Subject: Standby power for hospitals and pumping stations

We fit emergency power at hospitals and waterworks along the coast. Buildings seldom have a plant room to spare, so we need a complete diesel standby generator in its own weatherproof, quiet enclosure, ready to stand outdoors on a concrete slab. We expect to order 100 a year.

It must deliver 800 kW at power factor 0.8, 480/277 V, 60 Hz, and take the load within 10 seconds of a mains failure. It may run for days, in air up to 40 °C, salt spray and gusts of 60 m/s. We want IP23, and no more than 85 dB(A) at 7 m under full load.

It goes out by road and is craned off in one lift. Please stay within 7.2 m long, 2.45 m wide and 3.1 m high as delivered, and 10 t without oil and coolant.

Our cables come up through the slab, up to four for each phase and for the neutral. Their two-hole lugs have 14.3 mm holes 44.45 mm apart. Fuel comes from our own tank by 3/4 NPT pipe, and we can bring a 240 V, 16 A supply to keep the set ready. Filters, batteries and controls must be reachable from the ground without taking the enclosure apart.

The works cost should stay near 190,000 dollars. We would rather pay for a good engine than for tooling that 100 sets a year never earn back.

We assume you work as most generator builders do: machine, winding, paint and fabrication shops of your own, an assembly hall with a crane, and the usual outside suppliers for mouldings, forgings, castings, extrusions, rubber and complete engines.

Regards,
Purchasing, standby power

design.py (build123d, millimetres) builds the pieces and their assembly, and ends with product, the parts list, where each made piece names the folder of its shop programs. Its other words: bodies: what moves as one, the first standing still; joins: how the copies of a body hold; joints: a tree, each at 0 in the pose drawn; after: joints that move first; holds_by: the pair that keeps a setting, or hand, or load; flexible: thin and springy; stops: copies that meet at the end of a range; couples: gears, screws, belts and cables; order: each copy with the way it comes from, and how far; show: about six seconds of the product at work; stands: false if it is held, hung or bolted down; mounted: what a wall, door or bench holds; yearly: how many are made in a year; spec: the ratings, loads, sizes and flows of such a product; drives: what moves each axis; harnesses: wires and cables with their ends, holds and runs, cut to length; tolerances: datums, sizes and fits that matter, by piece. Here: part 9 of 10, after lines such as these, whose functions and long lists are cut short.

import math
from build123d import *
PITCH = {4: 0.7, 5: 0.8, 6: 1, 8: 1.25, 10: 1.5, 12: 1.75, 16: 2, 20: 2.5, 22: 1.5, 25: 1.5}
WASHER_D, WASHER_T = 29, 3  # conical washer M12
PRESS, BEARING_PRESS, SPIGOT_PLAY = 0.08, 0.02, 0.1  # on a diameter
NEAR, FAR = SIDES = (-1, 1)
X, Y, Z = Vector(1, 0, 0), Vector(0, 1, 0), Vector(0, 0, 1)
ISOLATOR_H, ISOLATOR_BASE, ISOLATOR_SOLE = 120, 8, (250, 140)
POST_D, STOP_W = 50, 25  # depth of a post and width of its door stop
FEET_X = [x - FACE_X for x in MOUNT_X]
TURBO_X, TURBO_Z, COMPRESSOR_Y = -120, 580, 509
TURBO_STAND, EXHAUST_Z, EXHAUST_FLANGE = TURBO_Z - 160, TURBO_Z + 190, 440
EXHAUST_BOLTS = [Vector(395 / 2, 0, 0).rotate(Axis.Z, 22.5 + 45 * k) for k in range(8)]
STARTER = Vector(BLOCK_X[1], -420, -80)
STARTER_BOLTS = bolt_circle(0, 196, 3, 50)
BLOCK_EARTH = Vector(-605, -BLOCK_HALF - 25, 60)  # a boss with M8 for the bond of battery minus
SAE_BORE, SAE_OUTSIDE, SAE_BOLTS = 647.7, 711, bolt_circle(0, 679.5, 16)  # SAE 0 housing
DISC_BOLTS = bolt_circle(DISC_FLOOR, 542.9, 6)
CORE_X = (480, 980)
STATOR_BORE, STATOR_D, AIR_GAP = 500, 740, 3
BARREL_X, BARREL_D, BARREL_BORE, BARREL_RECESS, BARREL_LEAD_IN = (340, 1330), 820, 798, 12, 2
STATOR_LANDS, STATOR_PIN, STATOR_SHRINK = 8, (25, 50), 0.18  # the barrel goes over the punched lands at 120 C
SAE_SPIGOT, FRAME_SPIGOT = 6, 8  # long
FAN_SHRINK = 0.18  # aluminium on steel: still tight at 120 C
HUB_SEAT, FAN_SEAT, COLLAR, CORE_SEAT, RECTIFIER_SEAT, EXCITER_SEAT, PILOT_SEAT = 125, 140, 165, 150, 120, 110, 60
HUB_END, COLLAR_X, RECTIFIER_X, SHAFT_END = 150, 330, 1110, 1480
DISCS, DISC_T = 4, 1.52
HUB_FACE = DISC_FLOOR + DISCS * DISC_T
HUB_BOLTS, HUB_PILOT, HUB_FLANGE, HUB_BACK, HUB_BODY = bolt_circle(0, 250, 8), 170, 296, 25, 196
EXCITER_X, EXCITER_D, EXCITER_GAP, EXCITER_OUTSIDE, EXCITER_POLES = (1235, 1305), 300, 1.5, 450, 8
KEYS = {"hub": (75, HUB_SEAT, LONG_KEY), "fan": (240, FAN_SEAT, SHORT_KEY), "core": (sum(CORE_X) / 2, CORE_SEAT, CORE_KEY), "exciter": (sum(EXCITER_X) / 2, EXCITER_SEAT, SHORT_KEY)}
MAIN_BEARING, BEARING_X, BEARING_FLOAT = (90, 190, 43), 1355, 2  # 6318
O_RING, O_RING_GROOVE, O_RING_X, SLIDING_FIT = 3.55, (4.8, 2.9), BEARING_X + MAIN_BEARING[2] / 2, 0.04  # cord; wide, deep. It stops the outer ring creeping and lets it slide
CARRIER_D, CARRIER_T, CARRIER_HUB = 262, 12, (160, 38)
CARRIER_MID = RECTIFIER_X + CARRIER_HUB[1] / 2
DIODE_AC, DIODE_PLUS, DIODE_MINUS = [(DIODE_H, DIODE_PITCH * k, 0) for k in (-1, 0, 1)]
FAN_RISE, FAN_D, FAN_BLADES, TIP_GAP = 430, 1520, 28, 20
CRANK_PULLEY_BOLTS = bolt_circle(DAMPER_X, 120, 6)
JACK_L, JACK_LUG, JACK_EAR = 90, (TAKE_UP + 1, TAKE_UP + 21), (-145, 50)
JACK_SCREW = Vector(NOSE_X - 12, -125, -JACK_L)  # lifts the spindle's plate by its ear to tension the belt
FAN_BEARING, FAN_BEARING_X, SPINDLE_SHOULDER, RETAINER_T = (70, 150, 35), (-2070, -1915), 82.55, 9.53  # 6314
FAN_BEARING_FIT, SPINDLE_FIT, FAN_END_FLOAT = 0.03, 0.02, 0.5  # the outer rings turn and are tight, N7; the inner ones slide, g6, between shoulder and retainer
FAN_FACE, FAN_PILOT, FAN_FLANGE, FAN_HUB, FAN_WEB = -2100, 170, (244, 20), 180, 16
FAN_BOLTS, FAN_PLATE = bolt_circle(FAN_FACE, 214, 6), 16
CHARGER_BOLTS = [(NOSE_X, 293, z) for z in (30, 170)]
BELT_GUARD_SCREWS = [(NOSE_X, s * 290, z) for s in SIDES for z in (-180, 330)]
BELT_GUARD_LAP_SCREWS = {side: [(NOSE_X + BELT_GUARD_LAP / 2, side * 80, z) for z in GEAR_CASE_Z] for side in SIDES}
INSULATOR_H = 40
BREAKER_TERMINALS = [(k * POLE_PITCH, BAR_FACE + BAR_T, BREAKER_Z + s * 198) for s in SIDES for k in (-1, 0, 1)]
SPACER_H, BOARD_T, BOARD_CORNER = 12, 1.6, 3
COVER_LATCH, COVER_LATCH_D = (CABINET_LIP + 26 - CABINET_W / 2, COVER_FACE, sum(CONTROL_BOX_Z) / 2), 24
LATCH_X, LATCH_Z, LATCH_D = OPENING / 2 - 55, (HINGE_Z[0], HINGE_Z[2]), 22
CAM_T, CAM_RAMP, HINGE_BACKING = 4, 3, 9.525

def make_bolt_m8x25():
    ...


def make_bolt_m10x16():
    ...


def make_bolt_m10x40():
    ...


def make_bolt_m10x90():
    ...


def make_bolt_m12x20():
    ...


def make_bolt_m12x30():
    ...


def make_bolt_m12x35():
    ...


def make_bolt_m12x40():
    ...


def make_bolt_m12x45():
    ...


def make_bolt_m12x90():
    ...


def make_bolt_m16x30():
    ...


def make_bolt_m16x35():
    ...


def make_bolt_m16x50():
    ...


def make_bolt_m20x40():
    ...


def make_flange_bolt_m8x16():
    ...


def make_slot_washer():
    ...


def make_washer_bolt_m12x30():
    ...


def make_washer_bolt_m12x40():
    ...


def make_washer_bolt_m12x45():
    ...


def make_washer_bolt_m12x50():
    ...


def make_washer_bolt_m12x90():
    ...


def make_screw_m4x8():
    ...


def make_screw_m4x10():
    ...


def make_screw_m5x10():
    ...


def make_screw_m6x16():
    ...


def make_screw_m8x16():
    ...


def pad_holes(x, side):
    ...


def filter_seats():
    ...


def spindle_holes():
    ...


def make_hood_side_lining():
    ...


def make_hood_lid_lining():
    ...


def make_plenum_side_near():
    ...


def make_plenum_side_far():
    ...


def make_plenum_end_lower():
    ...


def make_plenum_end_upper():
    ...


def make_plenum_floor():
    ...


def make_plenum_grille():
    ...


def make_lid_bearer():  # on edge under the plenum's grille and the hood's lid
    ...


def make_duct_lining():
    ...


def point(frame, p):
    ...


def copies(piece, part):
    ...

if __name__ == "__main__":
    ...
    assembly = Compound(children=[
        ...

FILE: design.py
        *copies("Hood side lining", make_hood_side_lining()),  # Hood side lining
        *copies("Hood lid lining", make_hood_lid_lining()),  # Hood lid lining
        *copies("Plenum side near", make_plenum_side_near()),  # Plenum side near
        *copies("Plenum side far", make_plenum_side_far()),  # Plenum side far
        *copies("Plenum end lower", make_plenum_end_lower()),  # Plenum end lower
        *copies("Plenum end upper", make_plenum_end_upper()),  # Plenum end upper
        *copies("Plenum floor", make_plenum_floor()),  # Plenum floor
        *copies("Plenum grille", make_plenum_grille()),  # Plenum grille
        *copies("Lid bearer", make_lid_bearer()),  # Lid bearer
        *copies("Duct lining", make_duct_lining()),  # Duct lining
        *copies("Bolt M8x25", make_bolt_m8x25()),  # Bolt M8x25
        *copies("Flange bolt M8x16", make_flange_bolt_m8x16()),  # Flange bolt M8x16
        *copies("Bolt M10x16", make_bolt_m10x16()),  # Bolt M10x16
        *copies("Bolt M10x40", make_bolt_m10x40()),  # Bolt M10x40
        *copies("Bolt M10x90", make_bolt_m10x90()),  # Bolt M10x90
        *copies("Bolt M12x20", make_bolt_m12x20()),  # Bolt M12x20
        *copies("Bolt M12x30", make_bolt_m12x30()),  # Bolt M12x30
        *copies("Bolt M12x35", make_bolt_m12x35()),  # Bolt M12x35
        *copies("Bolt M12x40", make_bolt_m12x40()),  # Bolt M12x40
        *copies("Bolt M12x45", make_bolt_m12x45()),  # Bolt M12x45
        *copies("Bolt M12x90", make_bolt_m12x90()),  # Bolt M12x90
        *copies("Bolt M16x30", make_bolt_m16x30()),  # Bolt M16x30
        *copies("Bolt M16x35", make_bolt_m16x35()),  # Bolt M16x35
        *copies("Bolt M16x50", make_bolt_m16x50()),  # Bolt M16x50
        *copies("Slot washer", make_slot_washer()),  # Slot washer
        *copies("Bolt M20x40", make_bolt_m20x40()),  # Bolt M20x40
        *copies("Washer bolt M12x30", make_washer_bolt_m12x30()),  # Washer bolt M12x30
        *copies("Washer bolt M12x40", make_washer_bolt_m12x40()),  # Washer bolt M12x40
        *copies("Washer bolt M12x45", make_washer_bolt_m12x45()),  # Washer bolt M12x45
        *copies("Washer bolt M12x50", make_washer_bolt_m12x50()),  # Washer bolt M12x50
        *copies("Washer bolt M12x90", make_washer_bolt_m12x90()),  # Washer bolt M12x90
        *copies("Screw M4x8", make_screw_m4x8()),  # Screw M4x8
        *copies("Screw M4x10", make_screw_m4x10()),  # Screw M4x10
        *copies("Screw M5x10", make_screw_m5x10()),  # Screw M5x10
        *copies("Screw M6x16", make_screw_m6x16()),  # Screw M6x16
        *copies("Screw M8x16", make_screw_m8x16()),  # Screw M8x16
    ])

STEEL, STAINLESS, ALUMINIUM, COPPER, CORE_STEEL = "mild steel S235", "stainless steel 304", "aluminium 5052-H32", "copper ETP", "electrical steel M400-50A"
STRONG_STEEL, IRON = "structural steel S355", "cast iron GJL-300"
SILVER, BLACK, GLOSS, LINING = "#bdbcbb paint", "#0d0d12 paint", "black paint", "dark grey foam"
ENGINE_PAINT, MACHINE_PAINT, CABINET_PAINT, HOT_PAINT = "#4a6c80 paint", "#3a3d42 paint", "#9a9da0 paint", "#2e2e30 paint"
HINGE, LATCH = "strap hinge 160, black", "quarter-turn latch 22, keyed, with O-ring friction"
ENGINE = "V12 diesel engine, 33.9 L, 900 kW at 1800 rpm, SAE 0 / 18, with governor, speed pickup and senders"
PILOT = "permanent magnet generator stator, three phases, 70 V 600 W, 1500 W for 10 s, with leads"
CHARGING = "charging alternator 24 V 35 A"
BREAKER = "moulded-case breaker, 3 poles, 1250 A, 480 V, 50 kA, with toggle and 24 V shunt trip"
STOP_BUTTON = "emergency stop button 22 mm, latching, 24 V"
RAIN_CAP = "counterweighted rain cap 12 in with band clamp"
JACKET = "foil-faced exhaust insulation, 25 thick, 650 C, "
LEAD = "round insulated copper braid 400 mm2, class H, with lug M12, "


def made(folder, material, finish):
    return {"folder": folder, "material": material, "finish": finish}


def bought(name, material, finish, grams, *threads):
    return {"bought": name, "material": material, "finish": finish, "grams": grams, **({"threads": list(threads)} if threads else {})}


def female(d, start, end):
    return {"male": False, "d": d, "pitch": PITCH[d], "from": list(start), "to": list(end)}


def male(d, start, end):
    return {**female(d, start, end), "male": True}


def tapped(d, points, way, depth):
    return [female(d, Vector(p), Vector(p) + way * depth) for p in points]


def bolt_with_washer(length, grade="8.8"):
    return bought(f"hexagon bolt M12x{length} class {grade}, with captive conical washer DIN 6900-5", "steel C45", "zinc steel", round(29 + 0.89 * length), male(12, (0, 0, 0), (0, 0, WASHER_T - length)))


def toleranced(face, *seats, turn=0, position=0.05):
    """A piece that is round about x. Datum A is the face (x, diameter), datum B the first of the seats (x, diameter, band)."""
    side = Rot(turn, 0, 0)
    datums = [point(side, (x, -d / 2, 0)) for x, d, *_ in (face, seats[0])]
    return {"general": "ISO 2768-mK", "datums": datums, "features": [{"at": point(side, (x, -d / 2, 0)), "size": band, "position": position, "ra": 1.6} for x, d, band in seats]}


product = {
    "name": "Enclosed diesel standby generator, 800 kW",
    "yearly": 100,
    "pieces": {
        "Clinch nut": bought("self-clinching nut M8, stainless", STAINLESS, "stainless steel", 4, female(8, (0, 0, 5.5), (0, 0, -2.2))),
        "Tapping screw 6x16": {"bought": "TAPPING 6.3x16", "material": STAINLESS, "finish": "stainless steel"},
        "Roof screw 6x16": bought("self-drilling roofing screw 6.3 x 19 with bonded EPDM washer 16", STAINLESS, "stainless steel", 8, {"male": True, "d": 6.3, "pitch": -1.8, "from": [0, 0, 0], "to": [0, 0, -16]}),
        "Roof screw M6x16": bought("hexagon screw M6 x 19 with bonded EPDM washer 16", STAINLESS, "stainless steel", 8, male(6, (0, 0, 0), (0, 0, -16))),
        "Nut M12": {"bought": "ISO4032 M12"},
        "Lock nut M12": bought("all-metal lock nut ISO 7042 M12", STEEL, "zinc steel", 17, female(12, (0, 0, 0), (0, 0, 12))),
        "Skid rail near": made("skid_rail_near", STRONG_STEEL, BLACK),
        "Skid rail far": made("skid_rail_far", STRONG_STEEL, BLACK),
        "Skid end": made("skid_end", STEEL, BLACK),
        "Skid end drilled": made("skid_end_drilled", STEEL, BLACK),
        "Skid gusset": made("skid_gusset", STEEL, BLACK),
        "Lifting lug": made("lifting_lug", STRONG_STEEL, BLACK),
        "Cross tube": made("cross_tube", STRONG_STEEL, BLACK),
        "Isolator pad": made("isolator_pad", STEEL, BLACK),
        "Radiator pad": made("radiator_pad", STEEL, BLACK),
        "Corner cleat": made("corner_cleat", STEEL, BLACK),
        "Vent post cleat": made("vent_post_cleat", STEEL, BLACK),
        "Plain post cleat": made("plain_post_cleat", STEEL, BLACK),
        "Plenum cleat": made("plenum_cleat", STEEL, BLACK),
        "End cleat": made("end_cleat", STEEL, BLACK),
        "Threshold": made("threshold", STEEL, BLACK),
        "Rail coupling": bought("weld-in bulkhead coupling 3/4 NPT with hose tail", STEEL, BLACK, 250),
        "Cable tray": made("cable_tray", STEEL, BLACK),
        "Earth pad": made("earth_pad", STAINLESS, "stainless steel"),
        "Extension rail": made("extension_rail", STEEL, BLACK),
        "Extension end plate": made("extension_end_plate", STEEL, BLACK),
        "Extension tie": made("extension_tie", STEEL, BLACK),
        "Engine block": bought(ENGINE, "cast iron", ENGINE_PAINT, 2122000, *[t for s in SIDES for t in tapped(20, pad_holes(FEET_X[0], s), Y * -s, 35)], *tapped(20, filter_seats(), Z, 25), *tapped(8, [BLOCK_EARTH], Y, 20)),
        "Engine flywheel housing": bought(ENGINE, "cast iron", ENGINE_PAINT, 190000, *[t for s in SIDES for t in tapped(20, pad_holes(FEET_X[1], s), Y * -s, 35)], *tapped(12, SAE_BOLTS, -X, 28), *tapped(12, [STARTER + p for p in STARTER_BOLTS], X, 28)),
        "Engine crankshaft": bought(ENGINE, "alloy steel 42CrMo4", "steel", 540000, *tapped(16, DISC_BOLTS, -X, 35), *tapped(12, CRANK_PULLEY_BOLTS, X, 28)),
        "Engine gear case": bought(ENGINE, "cast iron", ENGINE_PAINT, 190000, *tapped(16, spindle_holes(), X, 32), *tapped(8, BELT_GUARD_SCREWS, X, 20),
                                   *[female(8, p, Vector(p) - Z * s * 20) for row in BELT_GUARD_LAP_SCREWS.values() for s, p in zip(SIDES, row)], *tapped(12, CHARGER_BOLTS, X, 28), *tapped(12, [JACK_SCREW + Z * (FAN_RISE + JACK_LUG[0])], Z, JACK_LUG[1] - JACK_LUG[0])),
        "Engine exhaust manifold": bought(ENGINE, "cast iron", "#5a463c paint", 170000, *tapped(16, [p + (TURBO_X, 0, EXHAUST_Z) for p in EXHAUST_BOLTS], -Z, 22)),
        "Engine heat shield": bought(ENGINE, STAINLESS, "stainless steel", 12000),
        "Engine compressor": bought(ENGINE, "aluminium A356", "aluminium", 14000),
        "Engine compressor near": bought(ENGINE, "aluminium A356", "aluminium", 14000),
        "Air cleaner": bought("dry air cleaner 380 x 300 with band clamp, 45 m3/min", "PP", "black plastic", 8000),
        "Oil filter": bought("spin-on oil filter 120 x 260", STEEL, "white paint", 2200, male(20, (0, 0, 0), (0, 0, 20))),
        "Fuel filter": bought("spin-on fuel filter 95 x 200", STEEL, "white paint", 1000, male(20, (0, 0, 0), (0, 0, 20))),
        "Starter": bought("starter motor 24 V 11 kW with solenoid and magnetic switch", STEEL, GLOSS, 27000),
        "Engine leg": made("engine_leg", STEEL, BLACK),
        "Engine leg rib": made("engine_leg_rib", STEEL, BLACK),
        "Isolator": bought("housed spring isolator, 1500 kg, with levelling screw and snubbers", "ductile iron", "#27508c paint", 7000, female(20, (0, 0, ISOLATOR_H), (0, 0, ISOLATOR_H - 35))),
        "Long key": bought("parallel key DIN 6885 A 32x18x125", "steel C45", "steel", 530),
        "Core key": bought("parallel key, section DIN 6885 A 32x18, 490 long", "steel C45", "steel", 2185),
        "Short key": bought("parallel key DIN 6885 A 28x16x56", "steel C45", "steel", 180),
        "Rotor shaft": made("rotor_shaft", "steel C45", "steel"),
        "Coupling hub": made("coupling_hub", "ductile iron", "blackened steel"),
        "Coupling disc": made("coupling_disc", "spring steel", "blackened steel"),
        "Disc clamp ring": made("disc_clamp_ring", STEEL, "blackened steel"),
        "Rotor fan": made("rotor_fan", "aluminium A356", "aluminium"),
        "Rotor core": made("rotor_core", CORE_STEEL, "steel"),
        "Damper end sheet": made("damper_end_sheet", COPPER, "copper"),
        "Damper bar": made("damper_bar", COPPER, "copper"),
        "Coil support bar": made("coil_support_bar", "alloy steel 42CrMo4", "steel"),
        "Coil end support": made("coil_end_support", STRONG_STEEL, "steel"),
        "Field coil": made("field_coil", "copper winding", "copper"),
        "Coil wedge": made("coil_wedge", "aluminium 6061-T6", "aluminium"),
        "Balance weight": made("balance_weight", STEEL, "zinc steel"),
        "Stator core": made("stator_core", CORE_STEEL, "steel"),
        "Stator pin": {"bought": "ISO2338 25x50"},
        "Stator winding": made("stator_winding", "copper winding", "copper"),
        "Exciter rotor core": made("exciter_rotor_core", CORE_STEEL, "steel"),
        "Exciter rotor winding": made("exciter_rotor_winding", "copper winding", "copper"),
        "Exciter field core": made("exciter_field_core", CORE_STEEL, "steel"),
        "Exciter field coil": made("exciter_field_coil", "copper winding", "copper"),
        "Rectifier carrier": made("rectifier_carrier", IRON, "steel"),
        "Rectifier plus ring": made("rectifier_plus_ring", COPPER, "tin"),
        "Rectifier minus ring": made("rectifier_minus_ring", COPPER, "tin"),
        "Diode module": bought("diode module 34 mm, two diodes 100 A 1200 V", "PBT-GF30", "black plastic", 160, *tapped(5, [DIODE_PLUS, DIODE_MINUS], -X, 10)),
        "Varistor": bought("strap varistor 250 V, 24 mm", "PBT-GF30", "#27508c plastic", 15),
        "Main bearing inner": {"bought": "BEARING 6318"},  # 2RS C3, greased for life
        "Main bearing outer": {"bought": "BEARING 6318"},
        "Bearing circlip": {**bought("circlip DIN 471 90 x 3", "spring steel", "blackened steel", 45), "flexible": True},
        "Stator barrel": made("stator_barrel", STEEL, MACHINE_PAINT),
        "Air baffle": made("air_baffle", "steel DC01", MACHINE_PAINT),
        "Diode cover": made("diode_cover", STEEL, MACHINE_PAINT),
        "Frame ring": made("frame_ring", STEEL, MACHINE_PAINT),
        "Alternator foot": made("alternator_foot", STEEL, MACHINE_PAINT),
        "Alternator foot rib": made("alternator_foot_rib", STEEL, MACHINE_PAINT),
        "Adaptor": made("adaptor", IRON, MACHINE_PAINT),
        "Outlet screen": made("outlet_screen", STEEL, MACHINE_PAINT),
        "End bracket": made("end_bracket", IRON, MACHINE_PAINT),
        "Bearing O-ring": bought("O-ring ISO 3601 190 x 3.55", "rubber FKM", "black rubber", 11),
        "Inlet screen": made("inlet_screen", STEEL, MACHINE_PAINT),
        "Bearing cap": made("bearing_cap", IRON, MACHINE_PAINT),
        "Pilot exciter stator": bought(PILOT, STEEL, MACHINE_PAINT, 7000),
        "Pilot exciter rotor": bought("permanent magnet rotor 130, eight poles", STEEL, "steel", 4000),
        "Terminal box end": made("terminal_box_end", STEEL, MACHINE_PAINT),
        "Terminal box end drilled": made("terminal_box_end_drilled", STEEL, MACHINE_PAINT),
        "Grommet": bought("grommet for a hole of 16, bore 8", "rubber EPDM", "black rubber", 2),
        "Bond grommet": bought("grommet for a hole of 25, bore 16", "rubber EPDM", "black rubber", 5),
        "Sensing fuse block": bought("fuse block with three fuses 2 A 600 V, class CC", "PA6", "light grey plastic", 170),
        "Terminal box side far": made("terminal_box_side_far", STEEL, MACHINE_PAINT),
        "Terminal box side near": made("terminal_box_side_near", STEEL, MACHINE_PAINT),
        "Terminal box lid": made("terminal_box_lid", STEEL, MACHINE_PAINT),
        "Terminal rail": made("terminal_rail", STEEL, MACHINE_PAINT),
        "Fan belt": bought("banded vee belt 4 x SPB 1850", "rubber CR", "black rubber", 1900),
        "Charging belt": bought("cogged vee belt XPB 1400", "rubber CR", "black rubber", 280),
        "Crank pulley": made("crank_pulley", IRON, "blackened steel"),
        "Fan spindle": made("fan_spindle", STRONG_STEEL, "steel"),
        "Spindle plate": made("spindle_plate", STEEL, "steel"),
        "Fan bearing retainer": made("fan_bearing_retainer", STEEL, "zinc steel"),
        "Fan bearing inner": {"bought": "BEARING 6314"},  # 2RS C3, greased for life
        "Fan bearing outer": {"bought": "BEARING 6314"},
        "Fan pulley": made("fan_pulley", IRON, MACHINE_PAINT),
        "Fan": bought("pusher fan 1520, 28 blades, 1272 m3/min, 30 kW at 1040 rpm, with tapped steel hub", "PA6-GF30", "black plastic", 42000, *tapped(12, FAN_BOLTS, -X, FAN_PLATE)),
        "Charging alternator": bought(CHARGING, "aluminium A380", "aluminium", 9000),
        "Charging alternator pulley": bought(CHARGING, STEEL, "zinc steel", 1600),
        "Belt guard far": made("belt_guard_far", STEEL, "yellow paint"),
        "Charging belt cover": made("charging_belt_cover", STEEL, "yellow paint"),
        "Charging cover back": made("charging_cover_back", STEEL, "yellow paint"),
        "Belt guard near": made("belt_guard_near", STEEL, "yellow paint"),
        "Radiator core": bought("finned-tube radiator core section 420 x 1582 x 200", "copper", "#2a2420 paint", 58000),
        "Core gasket": made("core_gasket", "rubber EPDM", "black rubber"),
        "Radiator tank": made("radiator_tank", STEEL, BLACK),
        "Tank divider": made("tank_divider", STEEL, BLACK),
        "Tank end": made("tank_end", STEEL, BLACK),
        "Tank stub": made("tank_stub", STEEL, BLACK),
        "Filler neck": bought("weld-on filler neck 460 long, with pressure cap 0.5 bar and low-level switch 24 V", STEEL, "zinc steel", 2000),
        "Drain cock": bought("weld-on elbow with extension and drain cock 1/2", STEEL, "brass", 550),
        "Radiator side": made("radiator_side", STEEL, BLACK),
        "Fan shroud": made("fan_shroud", STEEL, BLACK),
        "Recovery tank": bought("coolant recovery bottle, 13.5 L, with vented cap", "PP", "white plastic", 1300),
        "Recovery tank cradle": made("recovery_tank_cradle", STEEL, BLACK),
        "Stay lug": made("stay_lug", STEEL, BLACK),
        "Radiator stay": made("radiator_stay", STEEL, BLACK),
        "Fan ring": made("fan_ring", STEEL, BLACK),
        "Fan ring flange": made("fan_ring_flange", STEEL, BLACK),
        "Fan guard": made("fan_guard", STRONG_STEEL, BLACK),
        "Long guard rib": made("long_guard_rib", STEEL, BLACK),
        "Short guard rib": made("short_guard_rib", STEEL, BLACK),
        "Upper coolant pipe": made("upper_coolant_pipe", STEEL, BLACK),
        "Coolant hose": bought("silicone coolant hose 89 x 130", "silicone", "#2a4f9c rubber", 310),
        "Suction hose": bought("wire-reinforced silicone coolant hose 89 x 760", "silicone", "#2a4f9c rubber", 1900),
        "Hose clip": bought("T-bolt hose clip 100", STAINLESS, "stainless steel", 110),
        "Side air dam": bought("sponge air dam 44 x 150, cut to length", "foam", LINING, 780),
        "Tank air dam": bought("sponge air dam 103 x 50, cut to length", "foam", LINING, 1150),
        "Lead braid U": bought(LEAD + "560 long", COPPER, "#7a4a2a rubber", 2300),
        "Lead braid V": bought(LEAD + "480 long", COPPER, "#c8641e rubber", 2000),
        "Lead braid W": bought(LEAD + "400 long", COPPER, "#d2b428 rubber", 1700),
        "Lead braid N": bought(LEAD + "300 long", COPPER, "grey rubber", 1300),
        "Terminal bar": made("terminal_bar", COPPER, "tin"),
        "Line bar": made("line_bar", COPPER, "tin"),
        "Neutral bar": made("neutral_bar", COPPER, "tin"),
        "Load bar": made("load_bar", COPPER, "tin"),
        "Outer load bar": made("outer_load_bar", COPPER, "tin"),
        "Earth bar": made("earth_bar", COPPER, "tin"),
        "Flexible link": bought("insulated flexible copper braid 50 x 12 x 505, 1250 A", COPPER, "tin", 2600),
        "Bar insulator": bought("standoff insulator 40 x M8, 1000 V", "BMC", "#9c2a1e plastic", 110, male(8, (0, 0, 0), (0, 0, -10)), female(8, (0, 0, INSULATOR_H), (0, 0, INSULATOR_H - 15))),
        "Current transformer": bought("current transformer 1500/5 A, window 52 x 13, with bar clip", "PC", "black plastic", 450),
        "Link boot": bought("flexible duct connector 370 x 110 with flanges", "rubber CR", "black rubber", 1800),
        "Breaker cabinet": made("breaker_cabinet", STEEL, CABINET_PAINT),
        "Cabinet top": made("cabinet_top", STEEL, CABINET_PAINT),
        "Breaker cabinet floor": made("breaker_cabinet_floor", STEEL, CABINET_PAINT),
        "Gland plate": made("gland_plate", ALUMINIUM, "aluminium"),
        "Breaker cover": made("breaker_cover", STEEL, CABINET_PAINT),
        "Breaker bracket": made("breaker_bracket", STEEL, CABINET_PAINT),
        "Breaker": bought(BREAKER, "BMC", "dark grey plastic", 13800, *tapped(12, BREAKER_TERMINALS, Y, 15)),
        "Breaker handle": bought(BREAKER, "PA6-GF30", "black plastic", 200),
        "Control cabinet": made("control_cabinet", STEEL, CABINET_PAINT),
        "Control cabinet floor": made("control_cabinet_floor", STEEL, CABINET_PAINT),
        "Control cover": made("control_cover", STEEL, CABINET_PAINT),
        "Cover seal": bought("self-adhesive EPDM sponge seal 12 wide, joined as a frame", "foam", "black rubber", 40),
        "Cabinet hinge leaf": bought("weld-on continuous hinge 500, fixed leaf with 90 degree stop", STEEL, CABINET_PAINT, 330),
        "Cover hinge leaf": bought("weld-on continuous hinge 500, moving leaf", STEEL, CABINET_PAINT, 240),
        "Cover hinge pin": bought("hinge pin 4 x 500", STAINLESS, "stainless steel", 50),
        "Cover latch housing": bought(LATCH + ", short", "zinc", GLOSS, 70, male(LATCH_D, (0, 0, 0), (0, COVER_LATCH_D - 14, 0))),
        "Cover latch spindle": bought(LATCH + ", short", "zinc", GLOSS, 45, female(5, (0, COVER_LATCH_D + CAM_T, 0), (0, COVER_LATCH_D - 8, 0))),
        "Cover latch cam": bought("cranked latch cam 45 x 4", STEEL, "zinc steel", 35),
        "Control stand": made("control_stand", STEEL, CABINET_PAINT),
        "Tie bar": made("tie_bar", STEEL, CABINET_PAINT),
        "Mounting plate": made("mounting_plate", STEEL, CABINET_PAINT),
        "Controller board": made("controller_board", "FR4", "green plastic"),
        "Regulator board": made("regulator_board", "FR4", "green plastic"),
        "Board spacer": bought("hexagon spacer M4 x 12, male and female", "brass C360", "brass", 4, male(4, (0, 0, 0), (0, 0, -6)), female(4, (0, 0, SPACER_H), (0, 0, SPACER_H - 8))),
        "DIN rail": bought("DIN rail 35 x 7.5, 480 long", STEEL, "zinc steel", 160),
        "Miniature breaker": bought("miniature circuit breaker, 2 poles, C16, with rail clip", "PA6", "light grey plastic", 230),
        "Relay": bought("power relay 24 V, 30 A, with rail clip", "PA6", "#c87820 plastic", 120),
        "Terminal strip": bought("terminal strip, 24 ways, 4 mm2, the first two bridged, with rail clips", "PA6", "grey plastic", 260),
        "Battery charger": bought("three-stage battery charger, 240 V to 24 V 10 A", ALUMINIUM, "aluminium", 1400),
        "Display": bought("panel display with keypad, 24 V 5 W", "PC", "black plastic", 700),
        "Stop button body": bought(STOP_BUTTON, "PA6", "yellow plastic", 50, male(22, (0, 0, 0), (0, 45, 0))),
        "Stop button head": bought(STOP_BUTTON, "PA6", "red plastic", 15),
        "Mode switch": bought("key switch 22 mm, off - auto - run, 24 V", "PA6", "black plastic", 70, male(22, (0, 0, 0), (0, 45, 0))),
        "Cable gland": bought("cable gland M25x1.5", "PA6", "black plastic", 25, male(25, (0, 0, 0), (0, 0, -11))),
        "Gland nut": bought("gland lock nut M25x1.5", "PA6", "black plastic", 5, female(25, (0, 0, 0), (0, 0, 6))),
        "Entry plug": bought("snap-in blanking plug for an M25 hole", "rubber EPDM", "grey rubber", 5),
        "Battery": bought("lead-acid starting battery, group 8D, 12 V 200 Ah", "PP", "black plastic", 59000),
        "Minus post clamp": bought("battery post clamp with studs M10 and M6, minus", "brass C360", "tin", 230),
        "Fused post clamp": bought("battery post clamp with studs M10 and M6, plus, with terminal fuse 20 A", "brass C360", "tin", 260),
        "Plus post clamp": bought("battery post clamp with studs M10 and M6, plus", "brass C360", "tin", 230),
        "Battery tray": made("battery_tray", STEEL, BLACK),
        "Battery stop": made("battery_stop", STEEL, BLACK),
        "Battery strap": made("battery_strap", STEEL, BLACK),
        "Battery pad": made("battery_pad", "rubber EPDM", "black rubber"),
        "Jacket heater": bought("coolant heater 240 V 3000 W with thermostat and thermal cut-out", "aluminium A380", "aluminium", 5000),
        "Exhaust bellows": bought("flanged exhaust bellows 12 in x 380, 15 lateral", STAINLESS, "stainless steel", 28000),
        "Exhaust gasket": bought("exhaust flange gasket 378 x 309 x 2, graphite on tanged stainless steel, 550 C", "graphite", "dark grey paint", 120),
        "Silencer shell": made("silencer_shell", STEEL, HOT_PAINT),
        "Silencer front head": made("silencer_front_head", STEEL, HOT_PAINT),
        "Silencer rear head": made("silencer_rear_head", STEEL, HOT_PAINT),
        "Silencer baffle": made("silencer_baffle", STEEL, HOT_PAINT),
        "Transfer tube": made("transfer_tube", STEEL, HOT_PAINT),
        "Silencer stub": made("silencer_stub", STEEL, HOT_PAINT),
        "Silencer flange": made("silencer_flange", STEEL, HOT_PAINT),
        "Silencer hanger": made("silencer_hanger", STEEL, HOT_PAINT),
        "Hanger bush": made("hanger_bush", STAINLESS, "stainless steel"),
        "Silencer jacket far": bought(JACKET + "half shell 610 x 2100 with ends, right", "ceramic fibre board", "aluminium", 9100),
        "Silencer jacket near": bought(JACKET + "half shell 610 x 2100 with ends, left", "ceramic fibre board", "aluminium", 9100),
        "Jacket band": {**bought("stainless band 19 x 0.75 with buckle", STAINLESS, "stainless steel", 240), "flexible": True},
        "Tail pipe jacket": bought(JACKET + "sleeve 305 x 1080", "ceramic fibre board", "aluminium", 4500),
        "Tail pipe": made("tail_pipe", STEEL, HOT_PAINT),
        "Stack": made("stack", STEEL, HOT_PAINT),
        "Joint blanket": bought("exhaust blanket, 25 thick, 650 C, 355 x 235", "felt", "grey felt", 1000),  # glass fibre felt
        "Blanket band": {**bought("stainless band 19 x 0.75 x 1400 with buckle", STAINLESS, "stainless steel", 150), "flexible": True},
        "Tail elbow": bought("short-radius weld elbow 12 in, 90 degrees", STEEL, HOT_PAINT, 11000),
        "Thimble plate": made("thimble_plate", STEEL, HOT_PAINT),
        "Exhaust band clamp": bought("exhaust band clamp 12 in x 100", STAINLESS, "stainless steel", 1400),
        "Rain cap collar": bought(RAIN_CAP, STEEL, "zinc steel", 820),
        "Rain cap flap": bought(RAIN_CAP, STEEL, "zinc steel", 1900),
        "Vent post": made("vent_post", ALUMINIUM, SILVER),
        "Vent post stiffener": made("vent_post_stiffener", "aluminium 6061-T6", SILVER),
        "Vent post head": made("vent_post_head", "aluminium 6061-T6", SILVER),
        "Plain post near": made("plain_post_near", ALUMINIUM, SILVER),
        "Plain post far": made("plain_post_far", ALUMINIUM, SILVER),
        "Plain post stiffener": made("plain_post_stiffener", ALUMINIUM, SILVER),
        "Corner post left": made("corner_post_left", ALUMINIUM, SILVER),
        "Corner post right": made("corner_post_right", ALUMINIUM, SILVER),
        "Door lintel": made("door_lintel", ALUMINIUM, BLACK),
        "Inlet baffle": made("inlet_baffle", ALUMINIUM, BLACK),
        "Header": made("header", ALUMINIUM, SILVER),
        "Rear beam": made("rear_beam", ALUMINIUM, SILVER),
        "Bulkhead": made("bulkhead", ALUMINIUM, SILVER),
        "Rear sill": made("rear_sill", ALUMINIUM, SILVER),
        "Roof bow": made("roof_bow", STEEL, BLACK),
        "Roof front": made("roof_front", ALUMINIUM, SILVER),
        "Roof middle": made("roof_middle", ALUMINIUM, SILVER),
        "Roof rear": made("roof_rear", ALUMINIUM, SILVER),
        "Roof rib": made("roof_rib", ALUMINIUM, SILVER),
        "Fill plug": bought("snap-in blanking plug for a hole of 152", "rubber EPDM", "grey rubber", 180),
        "Roof seam tape": bought("self-adhesive EPDM seam tape 40 x 1", "rubber EPDM", "grey rubber", 100),
        "Roof lining": made("roof_lining", "foam", LINING),
        "Fill lining": made("fill_lining", "foam", LINING),
        "Post lining": made("post_lining", "foam", LINING),
        "Header lining": made("header_lining", "foam", LINING),
        "Vented door left": made("vented_door_left", ALUMINIUM, SILVER),
        "Vented door right": made("vented_door_right", ALUMINIUM, SILVER),
        "Plain door": made("plain_door", ALUMINIUM, SILVER),
        "Vent baffle": made("vent_baffle", ALUMINIUM, BLACK),
        "Door stiffener": made("door_stiffener", ALUMINIUM, SILVER),
        "Door lining": made("door_lining", "foam", LINING),
        "Door bonding plate": made("door_bonding_plate", STAINLESS, "stainless steel"),
        "Door gasket": bought("hollow EPDM sponge door gasket 18 x 8, 40 N a metre, joined as a frame", "foam", "black rubber", 180),
        "Hinge butt": bought(HINGE, "zinc", GLOSS, 190),
        "Hinge strap": bought(HINGE, "zinc", GLOSS, 280),
        "Post hinge strip": made("post_hinge_strip", "aluminium 6061-T6", "aluminium"),
        "Door hinge strip": made("door_hinge_strip", "aluminium 6061-T6", "aluminium"),
        "Latch housing": bought(LATCH, "zinc", GLOSS, 90, male(LATCH_D, (0, 0, 0), (0, 36, 0))),
        "Latch spindle": bought(LATCH, "zinc", GLOSS, 60, female(5, (0, POST_D + CAM_T, 0), (0, POST_D - 8, 0))),
        "Latch cam": bought("latch cam 45 x 4", STEEL, "zinc steel", 30),
        "Panel nut": bought("panel nut M22x1.5", STEEL, "zinc steel", 10, female(LATCH_D, (0, 0, 0), (0, 0, 6))),
        "Hood side near": made("hood_side_near", ALUMINIUM, SILVER),
        "Hood side far": made("hood_side_far", ALUMINIUM, SILVER),
        "Hood angle near": made("hood_angle_near", ALUMINIUM, SILVER),
        "Hood angle far": made("hood_angle_far", ALUMINIUM, SILVER),
        "Hood end lower": made("hood_end_lower", ALUMINIUM, SILVER),
        "Hood end upper": made("hood_end_upper", ALUMINIUM, SILVER),
        "Hood screen": made("hood_screen", ALUMINIUM, BLACK),
        "Hood lid": made("hood_lid", ALUMINIUM, BLACK),
        "Hood side lining": made("hood_side_lining", "foam", LINING),
        "Hood lid lining": made("hood_lid_lining", "foam", LINING),

        "Plenum side near": made("plenum_side_near", ALUMINIUM, SILVER),
        "Plenum side far": made("plenum_side_far", ALUMINIUM, SILVER),
        "Plenum end lower": made("plenum_end_lower", ALUMINIUM, SILVER),
        "Plenum end upper": made("plenum_end_upper", ALUMINIUM, SILVER),
        "Plenum floor": made("plenum_floor", ALUMINIUM, SILVER),
        "Plenum grille": made("plenum_grille", ALUMINIUM, BLACK),
        "Lid bearer": made("lid_bearer", ALUMINIUM, BLACK),
        "Duct lining": made("duct_lining", "foam", LINING),
        "Bolt M8x25": {"bought": "ISO4017 M8x25 class 8.8 with thread lock"},
        "Flange bolt M8x16": bought("hexagon flange bolt DIN 6921 M8x16 class 8.8 with thread lock", "steel C45", "zinc steel", 15, male(8, (0, 0, 0), (0, 0, -16))),
        "Bolt M10x16": {"bought": "ISO4017 M10x16 class 8.8 with thread lock"},
        "Bolt M10x40": {"bought": "ISO4017 M10x40 class 8.8 with thread lock"},
        "Bolt M10x90": {"bought": "ISO4017 M10x90 class 8.8 with thread lock"},
        "Bolt M12x20": {"bought": "ISO4017 M12x20 class 8.8 with thread lock"},
        "Bolt M12x30": {"bought": "ISO4017 M12x30 class 8.8 with thread lock"},
        "Bolt M12x35": {"bought": "ISO4017 M12x35 class 8.8 with thread lock"},
        "Bolt M12x40": {"bought": "ISO4017 M12x40 class 8.8 with thread lock"},
        "Bolt M12x45": {"bought": "ISO4017 M12x45 class 8.8 with thread lock"},
        "Bolt M12x90": {"bought": "ISO4017 M12x90 class 10.9 with thread lock"},
        "Bolt M16x30": {"bought": "ISO4017 M16x30 class 10.9 with thread lock"},
        "Bolt M16x35": {"bought": "ISO4017 M16x35 grade B7"},  # for the exhaust flanges, too hot for a locking compound
        "Bolt M16x50": {"bought": "ISO4017 M16x50 class 8.8 with thread lock"},
        "Slot washer": bought("hardened washer EN 14399-6 17 x 30 x 4", "steel C45", "blackened steel", 15),
        "Bolt M20x40": {"bought": "ISO4017 M20x40 class 8.8 with thread lock"},
        "Washer bolt M12x30": bolt_with_washer(30),
        "Washer bolt M12x40": bolt_with_washer(40),
        "Washer bolt M12x45": bolt_with_washer(45),
        "Washer bolt M12x50": bolt_with_washer(50),
        "Washer bolt M12x90": bolt_with_washer(90, "10.9 with thread lock"),
        "Screw M4x8": {"bought": "ISO7380 M4x8", "material": STAINLESS, "finish": "stainless steel"},
        "Screw M4x10": {"bought": "ISO7380 M4x10", "material": STAINLESS, "finish": "stainless steel"},
        "Screw M5x10": {"bought": "ISO7380 M5x10 with thread lock", "material": STAINLESS, "finish": "stainless steel"},
        "Screw M6x16": {"bought": "ISO7380 M6x16 with thread lock", "material": STAINLESS, "finish": "stainless steel"},
        "Screw M8x16": {"bought": "ISO7380 M8x16 with thread lock", "material": STAINLESS, "finish": "stainless steel"},
    },
    "tolerances": {
        "Rotor shaft": toleranced((BEARING_X, MAIN_BEARING[0] + 8), (O_RING_X, MAIN_BEARING[0] + BEARING_PRESS, "js5"), (CARRIER_MID, RECTIFIER_SEAT + PRESS, "js6"),
                                  *[(x, seat + (FAN_SHRINK if name == "fan" else PRESS), "js6") for name, (x, seat, _) in KEYS.items()]),
        "Rotor core": toleranced((CORE_X[0], COLLAR - 5), (KEYS["core"][0], CORE_SEAT, "JS7")),
        "Exciter rotor core": toleranced((EXCITER_X[0], RECTIFIER_SEAT - 5), (KEYS["exciter"][0], EXCITER_SEAT, "JS7")),
        "Stator core": toleranced((CORE_X[1], STATOR_D), (CORE_X[0] + 100, BARREL_BORE + STATOR_SHRINK, [-0.12, 0.12]), turn=180 / STATOR_LANDS, position=0.2),
        "Stator barrel": toleranced((BARREL_X[0], BARREL_D - 8), (CORE_X[0], BARREL_BORE, "JS7"), (BARREL_X[1] - BARREL_RECESS / 2, BARREL_BORE, "JS7"), position=0.15),
        "Rotor fan": toleranced((COLLAR_X, COLLAR), (KEYS["fan"][0], FAN_SEAT, "JS7")),
        "Rectifier carrier": toleranced((RECTIFIER_X, CARRIER_HUB[0]), (CARRIER_MID, RECTIFIER_SEAT, "JS7")),
        "Coupling hub": toleranced((HUB_FACE, HUB_BODY), (KEYS["hub"][0], HUB_SEAT, "JS7"), (HUB_FACE - DISC_T, HUB_PILOT - SPIGOT_PLAY, "js7")),
        "Adaptor": toleranced((0, SAE_OUTSIDE - 10), (-SAE_SPIGOT / 2, SAE_BORE - SPIGOT_PLAY, "js7"), (BARREL_X[0] + FRAME_SPIGOT / 2, BARREL_BORE - SPIGOT_PLAY, "js7"), position=0.1),
        "End bracket": toleranced((BARREL_X[1], BARREL_D), (BARREL_X[1] - FRAME_SPIGOT / 2, BARREL_BORE - SPIGOT_PLAY, "js7"), (BEARING_X, MAIN_BEARING[1] + SLIDING_FIT, "JS7"), position=0.08),
        "Fan spindle": toleranced((FAN_BEARING_X[1] + FAN_BEARING[2], SPINDLE_SHOULDER - 5), *[(x + FAN_BEARING[2] / 2, FAN_BEARING[0] - SPINDLE_FIT, "js6") for x in FAN_BEARING_X]),
        "Fan pulley": toleranced((FAN_FACE, FAN_FLANGE[0] - 10), *[(x + FAN_BEARING[2] / 2, FAN_BEARING[1] - FAN_BEARING_FIT, "JS7") for x in FAN_BEARING_X]),
    },
